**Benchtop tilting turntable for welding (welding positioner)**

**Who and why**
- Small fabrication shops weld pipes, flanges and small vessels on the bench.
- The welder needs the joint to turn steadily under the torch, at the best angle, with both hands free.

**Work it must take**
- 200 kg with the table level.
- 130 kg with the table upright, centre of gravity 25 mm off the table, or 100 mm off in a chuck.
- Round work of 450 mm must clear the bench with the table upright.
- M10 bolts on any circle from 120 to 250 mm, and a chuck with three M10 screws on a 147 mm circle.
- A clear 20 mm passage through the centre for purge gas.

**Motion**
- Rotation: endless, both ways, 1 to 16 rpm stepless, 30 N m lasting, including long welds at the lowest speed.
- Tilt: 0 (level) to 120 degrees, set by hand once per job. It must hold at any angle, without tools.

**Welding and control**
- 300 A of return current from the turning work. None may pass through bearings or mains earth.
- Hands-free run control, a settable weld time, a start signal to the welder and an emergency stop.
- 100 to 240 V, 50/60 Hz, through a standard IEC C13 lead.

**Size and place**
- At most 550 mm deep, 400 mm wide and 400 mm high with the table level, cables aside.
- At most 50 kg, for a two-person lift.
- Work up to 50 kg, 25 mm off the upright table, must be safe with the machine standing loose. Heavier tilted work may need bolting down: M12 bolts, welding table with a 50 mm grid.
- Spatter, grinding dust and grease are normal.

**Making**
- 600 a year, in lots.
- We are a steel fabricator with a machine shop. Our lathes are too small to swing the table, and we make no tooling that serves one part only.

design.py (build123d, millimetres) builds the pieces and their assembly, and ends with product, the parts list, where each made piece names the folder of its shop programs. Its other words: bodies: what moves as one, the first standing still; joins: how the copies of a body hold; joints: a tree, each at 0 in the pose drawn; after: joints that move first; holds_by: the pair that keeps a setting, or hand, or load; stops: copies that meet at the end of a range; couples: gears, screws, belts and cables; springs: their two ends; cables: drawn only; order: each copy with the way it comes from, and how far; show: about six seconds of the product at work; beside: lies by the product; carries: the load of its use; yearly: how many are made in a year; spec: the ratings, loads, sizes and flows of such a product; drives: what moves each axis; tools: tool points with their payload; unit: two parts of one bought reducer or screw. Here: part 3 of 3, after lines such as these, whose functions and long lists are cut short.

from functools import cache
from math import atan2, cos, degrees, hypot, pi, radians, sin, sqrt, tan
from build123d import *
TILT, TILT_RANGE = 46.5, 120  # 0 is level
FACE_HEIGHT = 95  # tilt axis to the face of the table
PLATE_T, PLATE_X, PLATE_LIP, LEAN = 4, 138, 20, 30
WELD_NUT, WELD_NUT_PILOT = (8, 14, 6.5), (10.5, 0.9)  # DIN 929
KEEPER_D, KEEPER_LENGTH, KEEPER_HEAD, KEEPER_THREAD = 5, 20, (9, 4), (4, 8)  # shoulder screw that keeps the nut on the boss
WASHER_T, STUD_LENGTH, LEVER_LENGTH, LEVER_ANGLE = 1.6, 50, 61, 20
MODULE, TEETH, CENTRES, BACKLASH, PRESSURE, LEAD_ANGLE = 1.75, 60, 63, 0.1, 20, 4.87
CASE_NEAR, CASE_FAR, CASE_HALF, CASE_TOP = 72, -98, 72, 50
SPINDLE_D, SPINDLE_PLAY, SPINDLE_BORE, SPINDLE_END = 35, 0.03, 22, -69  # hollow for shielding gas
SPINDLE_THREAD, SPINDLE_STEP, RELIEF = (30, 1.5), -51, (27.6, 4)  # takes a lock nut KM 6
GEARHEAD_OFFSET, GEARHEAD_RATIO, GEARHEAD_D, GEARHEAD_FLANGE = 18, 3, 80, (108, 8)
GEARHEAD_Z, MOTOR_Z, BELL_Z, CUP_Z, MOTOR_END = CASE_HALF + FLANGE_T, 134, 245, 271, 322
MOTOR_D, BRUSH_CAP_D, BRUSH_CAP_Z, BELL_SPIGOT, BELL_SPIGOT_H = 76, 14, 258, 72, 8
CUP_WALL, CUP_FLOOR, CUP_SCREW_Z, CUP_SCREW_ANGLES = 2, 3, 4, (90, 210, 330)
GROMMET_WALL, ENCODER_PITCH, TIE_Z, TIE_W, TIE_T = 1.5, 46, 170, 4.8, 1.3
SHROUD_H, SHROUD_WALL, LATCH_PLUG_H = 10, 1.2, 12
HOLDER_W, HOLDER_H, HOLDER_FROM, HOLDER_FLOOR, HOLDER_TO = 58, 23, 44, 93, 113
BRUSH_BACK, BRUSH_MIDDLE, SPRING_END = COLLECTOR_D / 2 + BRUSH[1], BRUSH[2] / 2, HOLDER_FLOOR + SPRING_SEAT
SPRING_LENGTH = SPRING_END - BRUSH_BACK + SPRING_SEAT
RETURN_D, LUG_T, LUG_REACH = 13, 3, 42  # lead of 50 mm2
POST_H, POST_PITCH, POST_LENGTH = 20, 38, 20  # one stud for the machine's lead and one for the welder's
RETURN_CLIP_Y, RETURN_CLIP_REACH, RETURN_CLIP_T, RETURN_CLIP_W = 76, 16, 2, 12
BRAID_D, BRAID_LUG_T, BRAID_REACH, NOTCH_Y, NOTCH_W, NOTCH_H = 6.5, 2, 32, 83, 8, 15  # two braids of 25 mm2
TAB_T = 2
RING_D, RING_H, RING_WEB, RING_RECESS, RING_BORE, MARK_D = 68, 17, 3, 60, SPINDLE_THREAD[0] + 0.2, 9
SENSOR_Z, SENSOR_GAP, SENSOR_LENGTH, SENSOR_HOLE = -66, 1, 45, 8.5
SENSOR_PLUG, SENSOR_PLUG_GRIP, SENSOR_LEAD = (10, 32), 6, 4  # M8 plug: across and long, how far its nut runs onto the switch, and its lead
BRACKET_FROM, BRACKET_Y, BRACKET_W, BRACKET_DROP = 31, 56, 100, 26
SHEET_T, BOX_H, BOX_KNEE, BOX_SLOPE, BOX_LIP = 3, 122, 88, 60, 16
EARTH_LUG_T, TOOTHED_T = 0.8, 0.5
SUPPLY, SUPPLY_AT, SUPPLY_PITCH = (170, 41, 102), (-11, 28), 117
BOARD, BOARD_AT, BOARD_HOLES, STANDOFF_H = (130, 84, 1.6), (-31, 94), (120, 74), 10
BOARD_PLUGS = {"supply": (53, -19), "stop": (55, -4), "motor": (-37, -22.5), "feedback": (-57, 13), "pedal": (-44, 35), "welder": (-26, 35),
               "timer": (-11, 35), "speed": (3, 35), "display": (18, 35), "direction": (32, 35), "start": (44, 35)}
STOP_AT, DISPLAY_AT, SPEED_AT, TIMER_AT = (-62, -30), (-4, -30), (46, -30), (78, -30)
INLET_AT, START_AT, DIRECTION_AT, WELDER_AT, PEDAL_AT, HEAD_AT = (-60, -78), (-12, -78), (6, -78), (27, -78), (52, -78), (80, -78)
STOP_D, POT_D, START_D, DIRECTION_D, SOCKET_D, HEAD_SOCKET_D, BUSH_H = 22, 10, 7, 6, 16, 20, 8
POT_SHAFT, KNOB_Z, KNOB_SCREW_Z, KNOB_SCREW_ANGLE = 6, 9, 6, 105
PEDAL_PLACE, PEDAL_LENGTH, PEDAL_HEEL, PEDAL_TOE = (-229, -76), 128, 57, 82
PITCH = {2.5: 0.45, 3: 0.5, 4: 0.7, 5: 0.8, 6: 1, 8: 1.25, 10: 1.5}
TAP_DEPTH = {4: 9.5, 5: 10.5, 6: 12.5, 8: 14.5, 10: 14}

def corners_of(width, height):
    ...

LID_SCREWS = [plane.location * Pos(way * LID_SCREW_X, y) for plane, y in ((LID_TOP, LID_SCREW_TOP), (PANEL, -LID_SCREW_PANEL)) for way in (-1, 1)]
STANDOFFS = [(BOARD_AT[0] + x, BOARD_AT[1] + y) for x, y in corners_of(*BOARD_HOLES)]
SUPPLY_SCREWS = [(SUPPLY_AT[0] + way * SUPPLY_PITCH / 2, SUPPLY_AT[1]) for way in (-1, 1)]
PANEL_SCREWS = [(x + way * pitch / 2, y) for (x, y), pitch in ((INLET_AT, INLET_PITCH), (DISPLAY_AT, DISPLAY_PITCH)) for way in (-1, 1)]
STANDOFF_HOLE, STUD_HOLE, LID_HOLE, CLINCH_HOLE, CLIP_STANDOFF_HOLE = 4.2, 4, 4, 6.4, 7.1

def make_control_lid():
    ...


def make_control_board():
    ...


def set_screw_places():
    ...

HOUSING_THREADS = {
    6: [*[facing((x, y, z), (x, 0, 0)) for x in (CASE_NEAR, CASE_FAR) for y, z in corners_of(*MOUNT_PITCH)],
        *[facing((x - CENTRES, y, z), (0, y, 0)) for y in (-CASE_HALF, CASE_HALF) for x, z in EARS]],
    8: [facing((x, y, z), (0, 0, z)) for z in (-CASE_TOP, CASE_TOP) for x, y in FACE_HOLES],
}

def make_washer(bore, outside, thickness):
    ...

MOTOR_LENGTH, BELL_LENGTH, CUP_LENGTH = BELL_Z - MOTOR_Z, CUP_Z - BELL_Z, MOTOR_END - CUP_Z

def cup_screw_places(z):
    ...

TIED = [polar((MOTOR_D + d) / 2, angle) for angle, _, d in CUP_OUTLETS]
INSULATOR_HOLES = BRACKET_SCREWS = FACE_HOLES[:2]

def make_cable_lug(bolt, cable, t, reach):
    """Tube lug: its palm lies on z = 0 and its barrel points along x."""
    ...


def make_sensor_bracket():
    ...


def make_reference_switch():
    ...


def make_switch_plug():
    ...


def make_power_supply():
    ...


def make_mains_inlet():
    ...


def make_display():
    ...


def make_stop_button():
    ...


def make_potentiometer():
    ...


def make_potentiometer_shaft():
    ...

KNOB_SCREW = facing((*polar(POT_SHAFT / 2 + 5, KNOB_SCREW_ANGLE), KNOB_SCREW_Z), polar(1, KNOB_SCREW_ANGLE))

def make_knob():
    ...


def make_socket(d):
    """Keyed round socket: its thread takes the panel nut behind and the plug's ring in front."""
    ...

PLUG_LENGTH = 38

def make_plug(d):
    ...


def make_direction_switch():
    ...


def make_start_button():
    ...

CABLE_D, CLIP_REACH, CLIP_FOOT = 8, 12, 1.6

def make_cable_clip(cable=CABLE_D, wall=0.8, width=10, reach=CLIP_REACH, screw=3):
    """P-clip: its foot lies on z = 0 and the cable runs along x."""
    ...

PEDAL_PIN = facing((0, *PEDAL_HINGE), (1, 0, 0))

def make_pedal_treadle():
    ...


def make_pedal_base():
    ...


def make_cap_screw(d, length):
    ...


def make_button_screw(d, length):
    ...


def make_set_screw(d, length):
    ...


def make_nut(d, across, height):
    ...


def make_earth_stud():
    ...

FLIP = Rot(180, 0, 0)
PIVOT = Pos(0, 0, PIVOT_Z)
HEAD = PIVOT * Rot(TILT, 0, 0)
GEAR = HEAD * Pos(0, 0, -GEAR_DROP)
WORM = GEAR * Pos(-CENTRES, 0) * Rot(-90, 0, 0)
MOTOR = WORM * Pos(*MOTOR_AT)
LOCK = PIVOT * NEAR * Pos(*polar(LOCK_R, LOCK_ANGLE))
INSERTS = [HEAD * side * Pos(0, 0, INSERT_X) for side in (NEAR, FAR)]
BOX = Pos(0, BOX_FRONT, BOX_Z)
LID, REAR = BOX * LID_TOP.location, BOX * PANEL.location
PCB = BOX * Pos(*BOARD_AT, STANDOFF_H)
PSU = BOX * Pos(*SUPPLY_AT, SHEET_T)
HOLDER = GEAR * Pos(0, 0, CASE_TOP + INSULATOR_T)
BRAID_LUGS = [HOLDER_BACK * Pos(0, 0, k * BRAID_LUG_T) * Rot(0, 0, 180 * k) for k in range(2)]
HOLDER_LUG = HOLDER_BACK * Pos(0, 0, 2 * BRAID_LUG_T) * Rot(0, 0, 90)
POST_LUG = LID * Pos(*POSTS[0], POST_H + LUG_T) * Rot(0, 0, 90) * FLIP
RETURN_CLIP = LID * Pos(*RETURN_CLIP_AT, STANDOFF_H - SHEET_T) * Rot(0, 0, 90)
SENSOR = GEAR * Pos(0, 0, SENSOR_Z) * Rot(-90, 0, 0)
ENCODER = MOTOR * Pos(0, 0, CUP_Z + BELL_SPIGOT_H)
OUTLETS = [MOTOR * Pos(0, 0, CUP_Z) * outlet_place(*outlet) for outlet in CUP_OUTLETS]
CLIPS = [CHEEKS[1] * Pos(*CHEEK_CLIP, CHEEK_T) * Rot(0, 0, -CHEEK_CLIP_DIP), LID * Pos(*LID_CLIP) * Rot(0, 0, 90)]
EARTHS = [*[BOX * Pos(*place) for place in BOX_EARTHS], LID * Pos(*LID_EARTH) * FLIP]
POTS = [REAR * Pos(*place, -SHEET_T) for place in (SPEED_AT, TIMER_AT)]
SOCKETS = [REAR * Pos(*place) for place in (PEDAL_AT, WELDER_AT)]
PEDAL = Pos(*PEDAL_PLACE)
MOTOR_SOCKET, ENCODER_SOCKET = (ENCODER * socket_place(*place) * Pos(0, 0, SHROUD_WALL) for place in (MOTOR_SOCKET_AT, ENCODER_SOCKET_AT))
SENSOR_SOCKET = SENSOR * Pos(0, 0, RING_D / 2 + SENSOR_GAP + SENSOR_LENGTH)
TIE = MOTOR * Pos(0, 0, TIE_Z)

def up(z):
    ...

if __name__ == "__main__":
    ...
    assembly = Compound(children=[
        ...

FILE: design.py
        RETURN_CLIP * make_cable_clip(RETURN_D, RETURN_CLIP_T, RETURN_CLIP_W, RETURN_CLIP_REACH, 5),  # Return clip-1
        RETURN_CLIP * up(CLIP_FOOT) * make_cap_screw(5, 10),  # Return clip screw-1

        GEAR * up(-CASE_TOP) * make_sensor_bracket(),  # Sensor bracket-1
        *[GEAR * Pos(x, y, -CASE_TOP - TAB_T) * FLIP * make_button_screw(8, 12) for x, y in BRACKET_SCREWS],  # Bracket screw
        SENSOR * up(RING_D / 2 + SENSOR_GAP) * make_reference_switch(),  # Reference switch-1
        *[SENSOR * up(y) * make_nut(8, 13, 4) for y in (BRACKET_Y - 4, BRACKET_Y + TAB_T)],  # Switch nut
        SENSOR_SOCKET * make_switch_plug(),  # Switch plug-1
        *[place * make_cable_clip() for place in CLIPS],  # Cable clip
        *[place * up(CLIP_FOOT) * make_button_screw(3, 6) for place in CLIPS],  # Clip screw

        PSU * make_power_supply(),  # Power supply-1
        *[BOX * Pos(x, y) * FLIP * make_button_screw(3, 8) for x, y in SUPPLY_SCREWS],  # Supply screw
        *[BOX * Pos(x, y) * make_washer(3, STANDOFF_HOLE, STANDOFF_H) for x, y in STANDOFFS],  # Board standoff
        PCB * make_control_board(),  # Control board-1
        *[PCB * Pos(x, y, BOARD[2]) * make_button_screw(3, 8) for x, y in corners_of(*BOARD_HOLES)],  # Board screw
        *[place * make_earth_stud() for place in EARTHS],  # Earth stud
        *[place * up(SHEET_T) * make_cable_lug(4, 3, EARTH_LUG_T, 18) for place in EARTHS],  # Earth lug
        *[place * up(SHEET_T + EARTH_LUG_T) * make_washer(4.3, 8, TOOTHED_T) for place in EARTHS],  # Earth lock washer
        *[place * up(SHEET_T + EARTH_LUG_T + TOOTHED_T) * make_nut(4, 7, 3.2) for place in EARTHS],  # Earth nut
        BOX * make_control_lid(),  # Control lid-1
        *[BOX * place * make_button_screw(3, 6) for place in LID_SCREWS],  # Lid screw
        REAR * Pos(*INLET_AT) * make_mains_inlet(),  # Mains inlet-1
        REAR * Pos(*DISPLAY_AT) * make_display(),  # Display-1
        *[REAR * Pos(x, y, 3) * make_button_screw(3, 6) for x, y in PANEL_SCREWS],  # Panel screw
        REAR * Pos(*STOP_AT) * make_stop_button(),  # Emergency stop button-1
        REAR * Pos(*STOP_AT, -SHEET_T - 5) * make_nut(STOP_D, 26, 5),  # Stop button nut-1
        *[place * make_potentiometer() for place in POTS],  # Potentiometer
        *[place * make_potentiometer_shaft() for place in POTS],  # Potentiometer shaft
        *[place * up(SHEET_T) * make_nut(POT_D, 16, 5) for place in POTS],  # Potentiometer nut
        *[place * up(KNOB_Z) * make_knob() for place in POTS],  # Knob
        *[place * up(KNOB_Z) * KNOB_SCREW * make_set_screw(3, 5) for place in POTS],  # Knob set screw
        REAR * Pos(*START_AT, -SHEET_T) * make_start_button(),  # Start button-1
        REAR * Pos(*START_AT) * make_nut(START_D, 10, 2),  # Start button nut-1
        REAR * Pos(*DIRECTION_AT, -SHEET_T) * make_direction_switch(),  # Direction switch-1
        REAR * Pos(*DIRECTION_AT) * make_nut(DIRECTION_D, 8, 2),  # Direction switch nut-1
        SOCKETS[0] * make_socket(SOCKET_D),  # Pedal socket-1
        SOCKETS[1] * make_socket(SOCKET_D),  # Welder socket-1
        *[place * up(-SHEET_T - 3) * make_nut(SOCKET_D, 19, 3) for place in SOCKETS],  # Socket nut
        REAR * Pos(*HEAD_AT) * make_socket(HEAD_SOCKET_D),  # Head socket-1
        REAR * Pos(*HEAD_AT, -SHEET_T - 3) * make_nut(HEAD_SOCKET_D, 23, 3),  # Head socket nut-1
        REAR * Pos(*HEAD_AT) * make_plug(HEAD_SOCKET_D),  # Head plug-1
        SOCKETS[0] * make_plug(SOCKET_D),  # Pedal plug-1
        PEDAL * make_pedal_base(),  # Pedal base-1
        PEDAL * make_pedal_treadle(),  # Pedal treadle-1
    ])


# ---------------------------------------------------------------- product

def at(place, x=0, y=0, z=0):
    return [round(v, 3) for v in (place * Pos(x, y, z)).position]


def way(place, x=0, y=0, z=1):
    return [round(v, 5) for v in ((place * Pos(x, y, z)).position - place.position).normalized()]


def copies(name, *numbers):
    """copies("Pin", 3) is Pin-1 to Pin-3; copies("Pin", 3, 4) is Pin-3 and Pin-4."""
    return [f"{name}-{k}" for k in range(numbers[0] if len(numbers) > 1 else 1, numbers[-1] + 1)]


def ones(*names):
    return [f"{name}-1" for name in names]


def thread(male, d, start, end, pitch=None):
    ends = [[0, 0, z] if isinstance(z, (int, float)) else list(z) for z in (start, end)]
    return {"male": male, "d": d, "pitch": pitch or PITCH[d], "from": ends[0], "to": ends[1]}


def thread_at(place, d, depth):
    return thread(False, d, at(place), at(place, z=-depth))


def made(name, material, finish, **more):
    return {name: {"folder": name.lower().replace(" ", "_"), "material": material, "finish": finish, **more}}


def bought(name, what, finish=None, material=None, grams=None, **more):
    return {name: {"bought": what, **{key: value for key, value in dict(finish=finish, material=material, grams=grams).items() if value}, **more}}


def put(names, direction=None, travel=60, **more):
    return {"put": ones(names) if isinstance(names, str) else names, **({"from": direction, "travel": travel} if direction else {}), **more}


def group(name, steps, direction, travel, **more):
    return [{"group": name, "steps": steps}, put([f"@{name}"], direction, travel, **more)]


def cable(d, finish, *through):
    return {"d": d, "finish": finish, "through": [list(point) for point in through]}


def on_head(x, y, z, *direction):
    return ("head", at(HEAD, x, y, z), *([way(HEAD, *direction)] if direction else []))


def on_frame(x, y, z, *direction):
    return ("frame", [x, y, z], *([way(Pos(), *direction)] if direction else []))


def on(body, place, point, direction):
    return body, at(place, *point), way(place, *direction)


def panel_wires(plug, count, place, depth, d=1.3, pitch=2.5, pins_along=(1, 0)):
    """From the pins of a plug on the board to the back of a part in the rear panel."""
    (x, y), (u, v) = BOARD_PLUGS[plug], pins_along
    pins = [pitch * (k - (count - 1) / 2) for k in range(count)]
    return [cable(d, f"{colour} plastic", on("frame", PCB, (x + u * pin, y + v * pin, BOARD[2]), (0, 0, 1)), on("frame", REAR, (place[0] - 0.8 * pin, place[1], -depth), (0, 0, 1)))
            for pin, colour in zip(pins, ("red", "black", "white", "yellow", "orange", "grey"))]


def supply_terminal(number, sense):
    """Terminals of the supply from the floor up: L, N, earth, 0 V, 0 V, 24 V, 24 V."""
    return on("frame", PSU, (SUPPLY[0] / 2 - 1, 12.5 - SUPPLY[1] / 2, SUPPLY[2] / 2 + 9.5 * (number - 4)), (sense, 0, 0))


def inlet_pin(x):
    return on("frame", REAR, (INLET_AT[0] + x, INLET_AT[1], -42), (0, 0, -1))


def earth_lug(number, sense):
    return on("frame", EARTHS[number], (13, 0, SHEET_T + 2.5), (sense, 0, 0))


GREY, BLACK, DARK = "#c8c9cb paint", "blackened steel", "#4d4a48 paint"
GEARMOTOR = "permanent-magnet DC motor 24 V 150 W 3000 rpm, suppressed, with spur gearbox 3:1"
REDUCER = ("worm gear reducer, 63 mm centres, 60:1, hollow shaft 35 H7 with keyway 10 to DIN 6885-1, on bearings 6010, ground worm, throated bronze wheel, "
           "sealed and oil-filled for life; its maker reams two locating holes 6 H7 x 9 in the foot face, to drawing")
FILLER = "MIG welding wire G3Si1, laid as a fillet and coated with the frame"
LEVER = "adjustable clamp lever 63 mm, M10 x 50, thread greased"
ENCODER_KIT = "incremental encoder 100 lines, 5 V"
POTENTIOMETER = "potentiometer 10k, 6 mm shaft, 300 degrees"
END_BEADS = [ones(f"{side} corner weld bead", f"{side} heel weld bead") for side in ("Near", "Far")]
EARTH_STACK = "Earth lug", "Earth lock washer", "Earth nut"
DIALS = {"speed": 1, "timer": 2}
FOOT_SWITCH = "foot switch, die-cast, 1 NO, with its own return spring"
AXIS, ALONG, ACROSS = way(HEAD), way(WORM), [1, 0, 0]
UNDER, AHEAD, BEYOND = way(HEAD, z=-1), way(WORM, z=-1), [-1, 0, 0]
ABOVE, BELOW, FRONT, OUT, IN = [0, 0, 1], [0, 0, -1], [0, -1, 0], way(REAR), way(REAR, z=-1)
LOOSE, PRESSED = 90, 4  # the lever's turn that frees the tilt, and the treadle's stroke
SCREWS = {
    "Foot screw": "ISO7380 M4x12", "Pivot set screw": "ISO4026 M6x5", "Cheek screw": "ISO4762 M6x16", "Spacer screw": "ISO4762 M6x16",
    "Sector screw": "ISO4762 M8x45", "Trunnion screw": "ISO4762 M8x20", "Collector washer": "ISO7089 M8", "Collector screw, thread lock": "ISO4762 M8x25",
    "Faceplate screw, thread lock": "ISO4762 M6x16", "Motor flange screw": "ISO4762 M6x20", "Gearhead screw": "ISO4762 M6x20",
    "Encoder screw": "ISO7380 M3x8", "Brush plate washer": "ISO7089 M8", "Brush plate screw, thread lock": "ISO4762 M8x20", "Brush holder washer": "ISO7089 M5",
    "Brush holder screw, thread lock": "ISO4762 M5x16", "Lug washer": "ISO7089 M10", "Lug bolt": "ISO4017 M10x20", "Terminal nut": "ISO4032 M10",
    "Terminal screw": "ISO4762 M5x12", "Terminal clinch nut": "CLINCH M5", "Return clip standoff": "STANDOFF M5x10", "Return clip screw": "ISO4762 M5x10",
    "Bracket screw": "ISO7380 M8x12", "Switch nut": "ISO4035 M8x1", "Clip screw": "ISO7380 M3x6",
    "Supply screw": "ISO7380 M3x8", "Board standoff": "STANDOFF M3x10", "Board screw": "ISO7380 M3x8", "Earth stud": "STUD M4x12", "Earth nut": "ISO4032 M4",
    "Lid screw": "ISO7380 M3x6", "Panel screw": "ISO7380 M3x6", "Potentiometer nut": "ISO4035 M10x0.75", "Knob set screw": "ISO4026 M3x5",
    "Cheek dowel": "ISO2338 6x16", "Sector dowel": "ISO2338 8x35",
}

product = {
    "name": "Tilting welding positioner, 200 kg",
    "yearly": 600,
    "pieces": {
        **made("Foot tube", "mild steel S235", GREY),
        **made("Cross tube", "mild steel S235", GREY),
        **made("Near side plate", "structural steel S355", GREY),
        **made("Far side plate", "structural steel S355", GREY),
        **made("Clamp boss", "mild steel S235", GREY),
        **made("Control box", "steel DC01", GREY),
        **made("Control lid", "steel DC01", GREY),
        **made("Control board", "FR4", "#1f6b3a plastic"),
        **made("Cheek", "mild steel S235", BLACK),
        **made("Trunnion", "steel C45", BLACK),
        **made("Sector spacer", "steel C45", BLACK),
        **made("Lock sector", "structural steel S355", BLACK),
        **made("Clamp nut", "steel C45", BLACK),
        # Woven brake lining, bonded with phenolic resin: friction 0.4 on dry steel, 15 MPa standing. It is cut like the plain laminate
        **made("Clamp lining", "phenolic laminate", "#4a3a2c plastic"),
        **made("Motor flange", "aluminium 6061-T6", "aluminium"),
        **made("Spindle", "steel C45", "steel", threads=[thread(True, SPINDLE_THREAD[0], SPINDLE_END, SPINDLE_STEP - RELIEF[1], SPINDLE_THREAD[1])]),
        **made("Spindle insulator", "phenolic laminate", "#7a4a22 plastic"),
        **made("Collector", "brass C360", "brass"),
        **made("Faceplate", "mild steel S235", "nickel steel"),
        **made("Encoder cover", "aluminium 6061-T6", DARK),
        **made("Brush plate", "phenolic laminate", "#7a4a22 plastic"),
        **made("Brush holder", "brass C360", "brass"),
        **made("Brush spring", "spring steel", "steel"),
        **made("Reference ring", "steel C45", BLACK),
        **made("Sensor bracket", "steel DC01", "zinc steel"),
        **{name: {"bought": size} for name, size in SCREWS.items()},
        **bought("Flange screw", "ISO7380 M8x16", "stainless steel"),
        **bought("Encoder cover screw", "ISO7380 M2.5x6", "stainless steel"),
        **bought("Flange nut", "hexagon weld nut DIN 929 M8, unplated", GREY, "steel", 6, threads=[thread(False, 8, -WELD_NUT_PILOT[1], WELD_NUT[2])]),
        **bought("Weld bead", FILLER, GREY, "steel", 2.5),
        **bought("Toe weld bead", FILLER, GREY, "steel", 1.2),
        **bought("Near corner weld bead", FILLER, GREY, "steel", 1.8),
        **bought("Far corner weld bead", FILLER, GREY, "steel", 1.8),
        **bought("Near heel weld bead", FILLER, GREY, "steel", 5.6),
        **bought("Far heel weld bead", FILLER, GREY, "steel", 5.6),
        **bought("Rubber foot", "screw-on rubber foot 25 x 10 with steel washer", "black rubber", "rubber", 6),  # the washer is moulded in
        **bought("Bearing flange", "pressed steel bearing flange PF 205", BLACK, "steel", 90),
        **bought("Pivot bearing outer ring", "insert ball bearing SB 205", BLACK, "steel", 95),
        **bought("Pivot bearing inner ring", "insert ball bearing SB 205", "steel", "steel", 75, threads=[thread_at(place, 6, 5) for place in set_screw_places()]),
        **bought("Clamp thrust bearing", "needle thrust bearing AXK 1024 with two washers AS 1024, greased", "steel", "steel", 9),  # drawn as one ring
        **bought("Keeper screw", "socket shoulder screw 5 x 20, M4, with thread lock", BLACK, "steel", 6,
                 threads=[thread(True, KEEPER_THREAD[0], -KEEPER_LENGTH - KEEPER_THREAD[1], -KEEPER_LENGTH)]),
        **bought("Clamp washer", "washer ISO 7092 for M10", "zinc steel", "steel", 2),
        **bought("Clamp stud", LEVER, BLACK, "steel", 55, threads=[thread(True, 10, -STUD_LENGTH, 0)]),
        **bought("Clamp handle", LEVER, "#c4c4c6 paint", "zinc", 55),
        **bought("Reducer housing", REDUCER, "aluminium", "aluminium", 2500,
                 threads=[thread_at(place, d, TAP_DEPTH[d]) for d, places in HOUSING_THREADS.items() for place in places]),
        **bought("Worm", REDUCER, "steel", "hardened steel", 440),
        **bought("Worm wheel", REDUCER, "bronze", "phosphor bronze", 400),
        **bought("Wheel hub", REDUCER, "steel", "steel", 1490),
        **bought("Worm bearing inner ring", REDUCER, "steel", "steel", 45),
        **bought("Worm bearing outer ring", REDUCER, "steel", "steel", 85),
        **bought("Main bearing inner ring", REDUCER, "steel", "steel", 100),
        **bought("Main bearing outer ring", REDUCER, "steel", "steel", 160),
        **bought("Worm circlip", REDUCER, BLACK, "spring steel", 8),
        **bought("Worm end cap", REDUCER, "#23282a rubber", "rubber NBR", 14),
        **bought("Output seal", REDUCER, "black rubber", "rubber NBR", 22),
        **bought("Input seal", REDUCER, "black rubber", "rubber NBR", 14),
        **bought("Insulating bush", "insulating shoulder bush for M8, epoxy-glass G10", "#b9bf8a plastic", "epoxy-glass", 1.5),
        **bought("Spindle key", "parallel key DIN 6885-3 10 x 6 x 50", "steel", "steel", 22),
        **bought("Spindle nut", "lock nut KM 6, M30 x 1.5, with thread lock", "steel", "steel", 43, threads=[thread(False, SPINDLE_THREAD[0], 0, 7, SPINDLE_THREAD[1])]),
        **bought("Gearhead case", GEARMOTOR, "aluminium", "aluminium", 520),

        **bought("Gearhead output", GEARMOTOR, "steel", "steel", 140),
        **bought("Motor stator", GEARMOTOR, DARK, "steel", 1300),
        **bought("Motor rotor", GEARMOTOR, "copper", "steel", 1050),
        **bought("Motor end bell", GEARMOTOR, DARK, "aluminium", 200,
                 threads=[thread_at(place * up(-CUP_WALL), 2.5, 6) for place in cup_screw_places(BELL_LENGTH)]
                 + [thread_at(Pos(side * ENCODER_PITCH / 2, 0, BELL_LENGTH + BELL_SPIGOT_H), 3, 7) for side in (-1, 1)]),
        **bought("Motor brush cap", GEARMOTOR, "black plastic", "bakelite", 6),
        **bought("Encoder body", ENCODER_KIT, "black plastic", "PBT-GF30", 14),
        **bought("Encoder disc", ENCODER_KIT, "aluminium", "aluminium", 3),
        **bought("Motor plug", "keyed latching plug, 2 poles, 13 A", "white plastic", "PA6", 2),
        **bought("Encoder plug", "keyed latching plug, 4 poles", "white plastic", "PA6", 1),
        **bought("Switch plug", "cable plug M8, 3 poles", "black plastic", "TPU", 6, threads=[thread(False, 8, -SENSOR_PLUG_GRIP, 0, 1)]),
        **bought("Cable tie", "cable tie 4.8 x 300", "black plastic", "PA6", 2, flexible=True),
        **bought("Head cable grommet", "gripping grommet 8 x 11", "black rubber", "rubber", 1),
        **bought("Sensor cable grommet", "gripping grommet 4 x 7", "black rubber", "rubber", 1),
        **bought("Earthing brush", "copper-graphite brush 50 x 20 x 32, 300 A, with a spring seat and two sleeved braids of 25 mm2", "#6e4a38 paint", "copper", 190),  # it slides on as it wears
        **bought("Braid lug", "tube lug 25 mm2, M10", "tin", "copper", 12),
        **bought("Return lug", "tube lug 50 mm2, M10", "tin", "copper", 24),
        **bought("Return terminal", "insulated busbar with two terminal studs M10, 300 A", "#9c2a20 plastic", "bakelite", 150,
                 threads=[thread(True, 10, (x, 0, POST_H), (x, 0, POST_H + POST_LENGTH)) for x in (-POST_PITCH / 2, POST_PITCH / 2)]),
        **bought("Terminal spring washer", "spring lock washer DIN 128 A for M10", "zinc steel", "spring steel", 2),
        **bought("Return clip", "rubber-lined steel P-clip 13 mm, DIN 3016", "zinc steel", "steel", 8),
        **bought("Reference switch", "inductive proximity switch M8 x 1, 24 V NPN, 2 mm, with M8 socket", "nickel steel", "brass", 14, threads=[thread(True, 8, 0, SENSOR_LENGTH, 1)]),
        **bought("Cable clip", "P-clip 8 mm", "black plastic", "PA6", 1),
        **bought("Power supply", "enclosed switching power supply 100-240 V to 24 V 12.5 A 300 W", "aluminium", "aluminium", 900,
                 threads=[thread(False, 3, (side * SUPPLY_PITCH / 2, 0, 0), (side * SUPPLY_PITCH / 2, 0, 6)) for side in (-1, 1)]),
        **bought("Earth lug", "ring terminal M4 for protective earth, one wire of 1.5 mm2", "tin", "copper", 1),
        **bought("Earth lock washer", "toothed lock washer DIN 6798 A for M4", "zinc steel", "spring steel", 0.2),
        **bought("Mains inlet", "mains inlet IEC 60320 C14 250 V with filter, switch and fuse T 5 A", "black plastic", "PA6-GF30 V0", 75),
        **bought("Display", "4-digit serial LED panel display 5 V", "black plastic", "ABS", 20),
        **bought("Emergency stop button", "latching emergency stop button 22 mm, NC 24 V 10 A", "#c0281e plastic", "PA6", 45, threads=[thread(True, STOP_D, -12, 0, 1)]),
        **bought("Stop button nut", "panel nut M22 x 1", "black plastic", "PA6", 2, threads=[thread(False, STOP_D, 0, 5, 1)]),
        **bought("Potentiometer", POTENTIOMETER, "zinc steel", "steel", 14, threads=[thread(True, POT_D, 0, BUSH_H, 0.75)]),
        **bought("Potentiometer shaft", POTENTIOMETER, "brass", "brass", 6),
        **bought("Knob", "knob for a 6 mm shaft, with a brass bush", "black plastic", "bakelite", 5, threads=[thread_at(KNOB_SCREW, 3, 5)]),
        **bought("Start button", "push button 7 mm, 1 NO", "black plastic", "PA6", 3, threads=[thread(True, START_D, 0, BUSH_H, 0.75)]),
        **bought("Start button nut", "panel nut M7 x 0.75", "nickel steel", "brass", 1, threads=[thread(False, START_D, 0, 2, 0.75)]),
        **bought("Direction switch", "toggle switch 6 mm, on-off-on", "nickel steel", "PA6", 5, threads=[thread(True, DIRECTION_D, 0, BUSH_H, 0.75)]),
        **bought("Direction switch nut", "panel nut M6 x 0.75", "nickel steel", "brass", 0.4, threads=[thread(False, DIRECTION_D, 0, 2, 0.75)]),
        **bought("Pedal socket", "panel socket GX16 2-pin", "nickel steel", "zinc", 10, threads=[thread(True, SOCKET_D, -9, 0, 1), thread(True, SOCKET_D, 2, 8, 1)]),
        **bought("Welder socket", "panel socket GX16 3-pin", "nickel steel", "zinc", 10, threads=[thread(True, SOCKET_D, -9, 0, 1)]),
        **bought("Head socket", "panel socket GX20 12-pin, 5 A a pin", "nickel steel", "zinc", 14, threads=[thread(True, HEAD_SOCKET_D, -9, 0, 1), thread(True, HEAD_SOCKET_D, 2, 8, 1)]),
        **bought("Socket nut", "panel nut M16 x 1", "nickel steel", "brass", 3, threads=[thread(False, SOCKET_D, 0, 3, 1)]),
        **bought("Head socket nut", "panel nut M20 x 1", "nickel steel", "brass", 4, threads=[thread(False, HEAD_SOCKET_D, 0, 3, 1)]),
        **bought("Head plug", "cable plug GX20 12-pin, 5 A a pin, with cord grip", "nickel steel", "zinc", 28, threads=[thread(False, HEAD_SOCKET_D, 2.5, 8, 1)]),
        **bought("Pedal plug", "cable plug GX16 2-pin with cord grip", "nickel steel", "zinc", 18, threads=[thread(False, SOCKET_D, 2.5, 8, 1)]),
        **bought("Pedal base", FOOT_SWITCH, "zinc steel", "steel", 230),
        **bought("Pedal treadle", FOOT_SWITCH, "#6f877a paint", "aluminium", 160),
    },
    "bodies": {
        "frame": ones("Cross tube"),
        "lever": ones("Clamp stud", "Clamp handle"),
        "head": [*ones("Reducer housing", "Lock sector", "Spacer screw", "Worm end cap", "Motor flange", "Input seal", "Gearhead case", "Motor stator", "Motor end bell",
                       "Motor plug", "Encoder body", "Encoder plug", "Encoder cover", "Head cable grommet", "Sensor cable grommet", "Cable tie", "Brush plate", "Brush holder",
                       "Earthing brush", "Brush spring", "Return lug", "Lug washer", "Lug bolt", "Sensor bracket", "Reference switch", "Switch plug", "Cable clip", "Clip screw"),
                 *[copy for name, count in {"Cheek": 2, "Cheek screw": 8, "Cheek dowel": 2, "Sector dowel": 1, "Braid lug": 2, "Sector spacer": 2, "Trunnion": 2, "Sector screw": 4, "Trunnion screw": 4,
                                            "Pivot bearing inner ring": 2, "Pivot set screw": 4, "Worm bearing outer ring": 2, "Main bearing outer ring": 2, "Worm circlip": 2,
                                            "Output seal": 2, "Motor flange screw": 4, "Gearhead screw": 4, "Motor brush cap": 2, "Encoder screw": 2, "Encoder cover screw": 3,
                                            "Brush plate washer": 2, "Brush plate screw, thread lock": 2, "Brush holder washer": 2, "Brush holder screw, thread lock": 2,
                                            "Bracket screw": 2, "Switch nut": 2}.items() for copy in copies(name, count)]],
        "table": [*ones("Faceplate", "Collector", "Spindle insulator", "Spindle", "Spindle key", "Spindle nut", "Reference ring", "Wheel hub", "Worm wheel"),
                  *[copy for name in ("Faceplate screw, thread lock", "Insulating bush", "Collector washer", "Collector screw, thread lock") for copy in copies(name, 4)],
                  *copies("Main bearing inner ring", 2)],
        "worm": [*ones("Worm", "Gearhead output"), *copies("Worm bearing inner ring", 2)],
        "rotor": ones("Motor rotor", "Encoder disc"),
        "treadle": ones("Pedal treadle"),
        **{f"{dial} knob": [f"{name}-{k}" for name in ("Potentiometer shaft", "Knob", "Knob set screw")] for dial, k in DIALS.items()},
    },
    "joins": [
        # MIG stitch welds, made in a jig before coating; only the side plates' beads are drawn
        *[[tube, other, "weld"] for tube in copies("Foot tube", 2) for other in ones("Cross tube", "Control box")],
        ["Near side plate-1", "Foot tube-1", "weld"], ["Far side plate-1", "Foot tube-2", "weld"], ["Clamp boss-1", "Near side plate-1", "weld"],
        *[[bead, f"Foot tube-{k + 1}", "weld"] for k in range(2) for bead in (*copies("Weld bead", 6 * k + 1, 6 * k + 6), f"Toe weld bead-{k + 1}", *END_BEADS[k])],
        *[[nut, plate, "weld"] for k, plate in enumerate(ones("Near side plate", "Far side plate")) for nut in copies("Flange nut", 3 * k + 1, 3 * k + 3)],  # projection welds
        *[[dowel, "Reducer housing-1", "press"] for dowel in copies("Cheek dowel", 2)], ["Sector dowel-1", "Cheek-1", "press"],
        ["Encoder disc-1", "Motor rotor-1", "glue"],  # retaining compound
        ["Motor plug-1", "Motor end bell-1", "snap"], ["Encoder plug-1", "Encoder body-1", "snap"], ["Cable tie-1", "Motor stator-1", "tie"],
        *[[standoff, "Control box-1", "press"] for standoff in copies("Board standoff", 4)],
        *[[stud, "Control box-1", "press"] for stud in copies("Earth stud", 3)],
        *[[copy, "Control lid-1", "press"] for copy in ("Earth stud-4", *copies("Terminal clinch nut", 2), "Return clip standoff-1")],
    ],
    "joints": [
        # 150 N, 45 mm out on the lever, give 8.4 kN in the greased stud on its needle bearing, and 5.1 kN if the thread runs dry
        # The two brake linings (friction 0.4, at 92 mm) then hold 620 and 375 N m; with 100 N on the lever, 415 and 250 N m
        # Upright, the rated 130 kg ask 157 N m, the same in a chuck 253 N m, and 200 kg at 25 mm 240 N m; heavy work is slung before the lever is eased
        # A quarter turn frees the tilt. Further on the stud only screws out of its nut, which the keeper screw holds to the boss
        {"name": "clamp", "type": "screw", "on": "frame", "moves": "lever", "at": at(LOCK, z=PLATE_X), "axis": ACROSS, "pitch": PITCH[10], "range": [0, LOOSE]},
        {"name": "tilt", "type": "hinge", "on": "frame", "moves": "head", "at": at(PIVOT), "axis": ACROSS, "range": [-TILT, TILT_RANGE - TILT],
         "after": {"clamp": LOOSE}, "holds_by": ["Clamp lining-1", "Lock sector-1"]},
        {"name": "rotation", "type": "hinge", "on": "head", "moves": "table", "at": at(GEAR), "axis": AXIS},
        {"name": "worm", "type": "hinge", "on": "head", "moves": "worm", "at": at(WORM), "axis": ALONG},
        {"name": "motor", "type": "hinge", "on": "head", "moves": "rotor", "at": at(MOTOR, z=BELL_Z), "axis": ALONG},
        # The treadle keeps no setting: the switch's own spring lifts it
        {"name": "pedal", "type": "hinge", "on": "frame", "moves": "treadle", "at": at(PEDAL * PEDAL_PIN), "axis": BEYOND, "range": [0, PRESSED],
         "holds_by": ["Pedal base-1", "Pedal treadle-1"]},
        *[{"name": dial, "type": "hinge", "on": "frame", "moves": f"{dial} knob", "at": at(POTS[k - 1]), "axis": IN, "range": [-150, 150],
           "holds_by": [f"Potentiometer-{k}", f"Potentiometer shaft-{k}"]} for dial, k in DIALS.items()],
    ],
    "stops": [{"joint": "tilt", "at": end, "between": ["Lock sector-1", "Clamp nut-1"]} for end in (-TILT, TILT_RANGE - TILT)],
    "couples": [
        {"follows": "worm", "drive": "rotation", "ratio": TEETH, "between": ["Worm-1", "Worm wheel-1"], "unit": True},
        {"follows": "motor", "drive": "worm", "ratio": -GEARHEAD_RATIO, "between": ["Motor rotor-1", "Gearhead output-1"], "unit": True},
    ],
    # The motor gives 0.48 N m at 8 A and 0.75 N m at the 12.5 A limit, times 180, times 0.96 for the gearhead; the worm passes 0.44 at 1 rpm and 0.36 from rest
    # Less 2 N m for seals and brush, that is 34 N m lasting at the lowest speed, and 44 N m to start with
    "drives": [{"joint": "rotation", "by": ["Motor stator-1", "Motor rotor-1"], "rated": 30, "peak": 44, "speed": 96, "brake": False}],
    # Loose on its rubber feet it takes level work, and tilted work of up to 25 N m about the front feet; 44 N m tip it
    # For more it is bolted to the bench, feet and all, by two M12 bolts with self-locking nuts through the cross tube: 130 kg upright in a chuck pull 0.15 kN on each
    "tools": [{"on": "Faceplate-1", "at": at(HEAD, z=FACE_HEIGHT), "payload_kg": 200}],
    "carries": [{"on": ["Faceplate-1"], "newtons": 1960}],
    "springs": [{"copy": "Brush spring-1", "from": ["head", at(HOLDER, 0, SPRING_END, BRUSH_MIDDLE)], "to": ["head", at(HOLDER, 0, SPRING_END - SPRING_LENGTH, BRUSH_MIDDLE)]}],
    "beside": ones("Pedal base", "Pedal treadle"),
    # Rails
    #   mains 100-240 V, 3.6 A: inlet (filter, switch, fuse in the live core) to the power supply
    #   protective earth: the inlet's wire has a stud, lug and nut of its own in the box's bare floor; two more studs there feed the supply and the lid's stud
    #   24 V, 12.5 A: power supply to the board and its bridge; a brake chopper keeps it under 27 V when the work drives the table
    #   24 V, 0.5 A: fused on the board, for the switch inputs and, through the stop button, the coils of the motor relay and the weld relay
    #   12 V, 10 mA: regulator on the board, for the bridge's gate drivers
    #   5 V, 0.2 A: converter on the board, for the controller, display, encoder and potentiometers
    # Loads and inputs
    #   motor, 8 A rated and 12.5 A peak: four-quadrant bridge, shunt and motor relay on the board, three pins of the head socket for each lead, 2 x 1.5 mm2 in the head cable
    #   encoder and reference switch: controller inputs, head socket, 6 x 0.14 mm2 in the head cable
    #   the head cable is one loom: under the encoder cover it parts into the motor's plug, the encoder's plug and the lead to the switch's plug
    #   pedal: optocoupler, pedal socket; the table turns only while it is held. Weld start: relay contact, welder socket
    #   display, speed, timer, direction, start, stop: a keyed plug each on the board; the welder's and the direction's fit no other header
    #   welding return, 300 A: faceplate, collector, brush, two braids, 50 mm2 lead, busbar; all are insulated from spindle, bearings, frame and mains earth
    #   the lead is clipped to the lid and has its own stud on the busbar; the welder's lead goes on the other
    # The plugs on the board's wires, the mains cord and the leads to the welder are left out
    "cables": [
        cable(CABLE_D, "black rubber", on("head", OUTLETS[0], (0, 0, -8), (0, 0, 1)), on("head", OUTLETS[0], (0, 0, 4), (0, 0, 1)), on_head(-99, 272, -79, 0, -1, 0),
              on("head", TIE, (*TIED[0], 0), (0, 0, -1)), on_head(-115, 92, -45, -0.1, -1, 0.35), on_head(-116, 48, -31, 0, -1, 0),
              on("head", CLIPS[0], (-5, CLIP_REACH, 4.8), (1, 0, 0)), on("head", CLIPS[0], (5, CLIP_REACH, 4.8), (1, 0, 0)),
              on_frame(-120, 50, 148, 0, 0.5, -0.87), on_frame(-121, 80, 125, 0, 1, 0), on_frame(-119, 117, 146, 0.15, 0.8, 0.6),
              on("frame", CLIPS[1], (-5, CLIP_REACH, 4.8), (1, 0, 0)), on("frame", CLIPS[1], (5, CLIP_REACH, 4.8), (1, 0, 0)), on_frame(-106, 274, 164, 0, 1, 0),
              on_frame(-100, 309, 133, 0.35, -0.1, -0.94),
              on("frame", REAR, (*HEAD_AT, PLUG_LENGTH), (0, 0, -1))),
        cable(SENSOR_LEAD, "black rubber", *[on("head", SENSOR_SOCKET, (0, 0, z), (0, 0, 1)) for z in (0, SENSOR_PLUG[1] - SENSOR_PLUG_GRIP)], on_head(-30, 133, -79, -1, 0.4, 0.2),
              on("head", TIE, (*TIED[1], 0), (0, 0, 1)), on_head(-65, 285, -86, 0, 1, 0), on("head", OUTLETS[1], (0, 0, 4), (0, 0, -1)), on("head", OUTLETS[1], (0, 0, -8), (0, 0, -1))),
        cable(2.5, "grey plastic", on("head", ENCODER_SOCKET, (0, 0, LATCH_PLUG_H), (0, 0, 1)), on("head", ENCODER, (-10, -5, 28), (-0.4, 1, 0)), on("head", OUTLETS[0], (0, 0, -8), (0, 0, 1))),
        *[cable(2.6, colour, on("head", MOTOR_SOCKET, (x, 0, LATCH_PLUG_H), (0, 0, 1)), on("head", ENCODER, (2, 11 - x, 27), (-1, 0, 0)), on("head", OUTLETS[0], (0, 0, -8), (0, 0, 1)))
          for x, colour in ((-2.1, "red plastic"), (2.1, "black plastic"))],
        cable(RETURN_D, "black rubber", on("head", HOLDER_LUG, (LUG_REACH - 4, 0, RETURN_D / 2 + 1), (1, 0, 0)), on_head(3, 126, -30, 0, 0, -1), on_frame(-16, 240, 278, -0.1, 1, -0.15),
              on_frame(-14, 325, 205, 0.15, 0.1, -1), on_frame(12, 268, 152, 0.3, -1, 0),
              *[on("frame", RETURN_CLIP, (x, RETURN_CLIP_REACH, RETURN_D / 2 + RETURN_CLIP_T), (-1, 0, 0)) for x in (RETURN_CLIP_W / 2, -RETURN_CLIP_W / 2)],
              on("frame", POST_LUG, (LUG_REACH - 4, 0, RETURN_D / 2 + 1), (-1, 0, 0))),
        *[cable(BRAID_D, "copper", on("head", HOLDER, (17 * side, BRUSH_BACK, BRUSH_MIDDLE), (0.3 * side, 1, 0)),
                on("head", HOLDER, (HOLDER_W / 2 * side, NOTCH_Y, BRUSH_MIDDLE), (side, 0, 0)), on("head", HOLDER, (58 * side, HOLDER_FLOOR + 7, BRUSH_MIDDLE), (0, 1, 0)),
                on("head", lug, (BRAID_REACH - 2, 0, BRAID_D / 2 + 1), (-1, 0, 0))) for side, lug in zip((1, -1), BRAID_LUGS)],
        cable(5, "black rubber", on("frame", PEDAL, (0, PEDAL_LENGTH - 7, 10), (0, 1, 0)), on_frame(-222, 110, 2.6, 0.05, 1, 0), on_frame(-195, 320, 2.6, 0.5, 1, 0),
              on_frame(-110, 355, 30, 1, 0, 0.6), on_frame(-56, 299, 112, 0.1, -1, 0.2), on("frame", REAR, (*PEDAL_AT, PLUG_LENGTH), (0, 0, -1))),
        *[cable(2.5, colour, inlet_pin(x), on_frame(104 + x, 150, 48 + 4 * number, 0, -1, 0), supply_terminal(number, -1)) for number, x, colour in ((1, -8, "brown plastic"), (2, -14, "blue plastic"))],
        cable(2.5, "green plastic", inlet_pin(-18), on_frame(88, 168, 48, 1, 0, -0.6), on_frame(92, 179, 34, -0.7, 0.4, -0.6), earth_lug(0, -1)),
        cable(2.5, "green plastic", earth_lug(1, 1), on_frame(88, 148, 38, 0.6, -0.7, 0.4), on_frame(94, 123, 60, -0.2, -0.7, 0.7), supply_terminal(3, -1)),
        cable(2.5, "green plastic", earth_lug(2, 1), on_frame(98, 194, 52, 0, -0.4, 1), on_frame(88, 160, 112, -0.5, -0.3, 0.8), earth_lug(3, -1)),
        *[cable(2.8, colour, supply_terminal(number, 1), on_frame(80, 153, 30 + 5 * number, -1, 0.2, 0), on("frame", PCB, (BOARD_PLUGS["supply"][0], BOARD_PLUGS["supply"][1] + y, BOARD[2]), (0, 0, -1)))
          for number, y, colour in ((5, -2.85, "black plastic"), (7, 2.85, "red plastic"))],
        *panel_wires("stop", 2, STOP_AT, 42), *panel_wires("motor", 2, (HEAD_AT[0], HEAD_AT[1] + 3), 15, 2.8, 5.7, (0, 1)),
        *panel_wires("feedback", 6, (HEAD_AT[0], HEAD_AT[1] - 3), 15, pins_along=(0, 1)), *panel_wires("pedal", 2, PEDAL_AT, 15), *panel_wires("welder", 3, WELDER_AT, 15),
        *panel_wires("timer", 3, TIMER_AT, SHEET_T + 12), *panel_wires("speed", 3, SPEED_AT, SHEET_T + 12), *panel_wires("display", 4, DISPLAY_AT, 16),
        *panel_wires("direction", 3, DIRECTION_AT, SHEET_T + 15, pitch=2), *panel_wires("start", 2, START_AT, SHEET_T + 15),
    ],
    "order": [
        put("Cross tube"),
        *group("near side", [put("Foot tube"), put("Near side plate", ABOVE), put("Clamp boss", BEYOND), put(copies("Flange nut", 3), BEYOND, 25),
                             put(copies("Weld bead", 3), ACROSS, 20), put(copies("Weld bead", 4, 6), BEYOND, 20), put(["Toe weld bead-1"], FRONT, 20),
                             put(END_BEADS[0], ACROSS, 30)], ACROSS, 80),
        put("Control box", BEYOND),
        *group("far side", [put(["Foot tube-2"]), put("Far side plate", ABOVE), put(copies("Flange nut", 4, 6), ACROSS, 25),
                            put(copies("Weld bead", 7, 9), BEYOND, 20), put(copies("Weld bead", 10, 12), ACROSS, 20), put(["Toe weld bead-2"], FRONT, 20),
                            put(END_BEADS[1], BEYOND, 30)], BEYOND, 80),
        put(copies("Rubber foot", 4), BELOW, 20), put(copies("Foot screw", 4), BELOW, 20),
        put([*copies("Board standoff", 4), *copies("Earth stud", 3)], BELOW, 40), *[put(copies(name, 3), ABOVE, 140) for name in EARTH_STACK],
        put("Power supply", ABOVE, 140), put(copies("Supply screw", 2), BELOW, 30), put("Control board", ABOVE, 140), put(copies("Board screw", 4), ABOVE, 140),
        *group("lid", [
            put("Control lid"), put(["Earth stud-4"], ABOVE, 20), put([*copies("Terminal clinch nut", 2), "Return clip standoff-1"], BELOW, 20),
            *[put([f"{name}-4"], BELOW, 20) for name in EARTH_STACK],
            put("Return terminal", ABOVE, 20), put(copies("Terminal screw", 2), ABOVE, 30), put(["Cable clip-2"], ABOVE, 20), put(["Clip screw-2"], ABOVE, 20),
            *[put([f"Potentiometer-{k}", f"Potentiometer shaft-{k}"], IN, 30) for k in DIALS.values()],
            put(copies("Potentiometer nut", 2), OUT, 30), put(copies("Knob", 2), OUT, 30),
            put(copies("Knob set screw", 2), way(REAR * KNOB_SCREW), 12),
            put(ones("Start button", "Direction switch"), IN, 30), put(ones("Start button nut", "Direction switch nut"), OUT, 25),
            put(ones("Mains inlet", "Display", "Emergency stop button", "Pedal socket", "Welder socket", "Head socket"), OUT), put(copies("Panel screw", 4), OUT, 20),
            put([*copies("Socket nut", 2), *ones("Head socket nut", "Stop button nut")], IN, 45),
        ], way(Pos(), 0, 1, 1), 200),
        put(copies("Lid screw", 2), ABOVE, 20), put(copies("Lid screw", 3, 4), OUT, 20),
        # The sector is clamped to the boss first, in plain view; it then sets the head's place between the plates
        *group("sector", [put("Clamp nut"), *[put([copy], ACROSS, 20) for copy in ("Clamp lining-1", "Lock sector-1", "Clamp lining-2")]], BEYOND, 30),
        put("Keeper screw", BEYOND, 40), put("Clamp thrust bearing", ACROSS, 20), put("Clamp washer", ACROSS, 20), put(ones("Clamp stud", "Clamp handle"), ACROSS),
        *group("head", [
            put([*ones("Reducer housing", "Worm", "Worm wheel", "Wheel hub", "Worm end cap", "Input seal"),
                 *[copy for name in ("Worm bearing inner ring", "Worm bearing outer ring", "Main bearing inner ring", "Main bearing outer ring", "Worm circlip", "Output seal")
                   for copy in copies(name, 2)]]),
            put("Motor flange", ALONG, 30), put(copies("Motor flange screw", 4), ALONG, 30),
            *group("spindle", [put("Spindle"), put("Spindle key", way(HEAD, 1, 0, 0), 15), put("Spindle insulator", AXIS, 25), put("Collector", AXIS, 25),
                               *[put(copies(name, 4), AXIS, 50) for name in ("Insulating bush", "Collector washer", "Collector screw, thread lock")]], AXIS, 135),
            put("Reference ring", UNDER, 25), put("Spindle nut", UNDER, 25),
            put(copies("Cheek dowel", 2), ACROSS, 20), put("Cheek", ACROSS, 30), put(["Cheek-2"], BEYOND, 30),
            put(copies("Cheek screw", 4), ACROSS, 30), put(copies("Cheek screw", 5, 8), BEYOND, 30),
            *group("motor", [
                put([*ones("Gearhead case", "Gearhead output", "Motor stator", "Motor rotor", "Motor end bell"), *copies("Motor brush cap", 2)]),
                put(ones("Encoder body", "Encoder disc"), ALONG, 25), put(copies("Encoder screw", 2), ALONG, 25), put(ones("Motor plug", "Encoder plug"), ALONG, 25),
                *group("encoder cover", [put("Encoder cover"), put("Head cable grommet", way(OUTLETS[0]), 12), put("Sensor cable grommet", way(OUTLETS[1]), 12)], ALONG, 40),
                *[put([f"Encoder cover screw-{k + 1}"], way(MOTOR * place), 12) for k, place in enumerate(cup_screw_places(0))],
            ], ALONG, 45),
            put(copies("Gearhead screw", 4), ALONG, 30),
            *group("brush", [put("Brush holder"), put("Brush spring", AHEAD), put("Earthing brush", AHEAD, 40), put("Brush plate", UNDER, 20),
                             put(copies("Brush holder washer", 2), UNDER, 25), put(copies("Brush holder screw, thread lock", 2), UNDER, 25),
                             *[put([copy], ALONG, 25) for copy in (*copies("Braid lug", 2), *ones("Return lug", "Lug washer", "Lug bolt"))]], ALONG, 60),
            put(copies("Brush plate washer", 2), AXIS, 40), put(copies("Brush plate screw, thread lock", 2), AXIS, 50),
            *group("switch", [put("Reference switch"), put(["Switch nut-2"], ALONG, 30), put("Sensor bracket", AHEAD, 60), put("Switch nut", AHEAD, 25)], None, None, path=[[5 * v for v in ALONG], [40 * v for v in UNDER]]),
            put(copies("Bracket screw", 2), UNDER, 30), put("Switch plug", ALONG, 20), put("Cable tie", in_place="tied"),
            put("Cable clip", BEYOND, 20), put("Clip screw", BEYOND, 20), put("Sector spacer", ACROSS, 40), put("Spacer screw", ACROSS, 30),
        ], None, None, path=[[-1, 0, 0], [0, 0, 250]]),
        put(["Sector spacer-2"], ACROSS), put("Sector dowel", ACROSS, 80),
        put("Trunnion", ACROSS), put(["Trunnion-2"], BEYOND), put(copies("Sector screw", 4), ACROSS, 80), put(copies("Trunnion screw", 4), BEYOND),
        *[step for k, side in enumerate((ACROSS, BEYOND)) for step in (
            put([f"Bearing flange-{2 * k + 1}"], side, 40), put([f"Pivot bearing outer ring-{k + 1}", f"Pivot bearing inner ring-{k + 1}"], side, 40),
            put([f"Bearing flange-{2 * k + 2}"], side, 40), put(copies("Flange screw", 3 * k + 1, 3 * k + 3), side, 30))],
        *[put([f"Pivot set screw-{2 * k + n + 1}"], way(insert * place), 12) for k, insert in enumerate(INSERTS) for n, place in enumerate(set_screw_places())],
        put(["Return lug-2"], ABOVE, 25), put(copies("Lug washer", 2, 3), ABOVE, 25), put(copies("Terminal spring washer", 2), ABOVE, 25), put(copies("Terminal nut", 2), ABOVE, 25),
        put("Return clip", ABOVE, 20), put("Return clip screw", ABOVE, 20),
        put("Faceplate", AXIS, 30), put(copies("Faceplate screw, thread lock", 4), AXIS, 30),
        put(ones("Head plug", "Pedal plug"), OUT, 20), put(ones("Pedal base", "Pedal treadle"), ABOVE),
    ],
    "show": [
        {"move": {"clamp": LOOSE}, "seconds": 0.4}, {"move": {"tilt": -TILT}, "seconds": 0.9}, {"move": {"clamp": 0, "speed": 150}, "seconds": 0.3},
        {"move": {"pedal": PRESSED}, "seconds": 0.15}, {"move": {"rotation": 120}, "seconds": 1.25, "steady": True}, {"move": {"pedal": 0}, "seconds": 0.15},
        {"move": {"clamp": LOOSE}, "seconds": 0.3}, {"move": {"tilt": 90 - TILT}, "seconds": 1.2}, {"move": {"clamp": 0}, "seconds": 0.3},
        {"move": {"pedal": PRESSED}, "seconds": 0.15}, {"move": {"rotation": 300}, "seconds": 1.9, "steady": True},
    ],
    # The chuck's three M10 screws pass through the slots, which cross its 147 mm circle; the plate has no round holes for them
    "spec": {"grams": 42000, "volts": 230, "watts": 300, "mates": [["Faceplate-1", "PCD 147"]],
             "loads": [{"joint": "rotation", "newton_metres": 30}, {"joint": "tilt", "newton_metres": 253}, {"joint": "clamp", "newtons": 200}]},
}
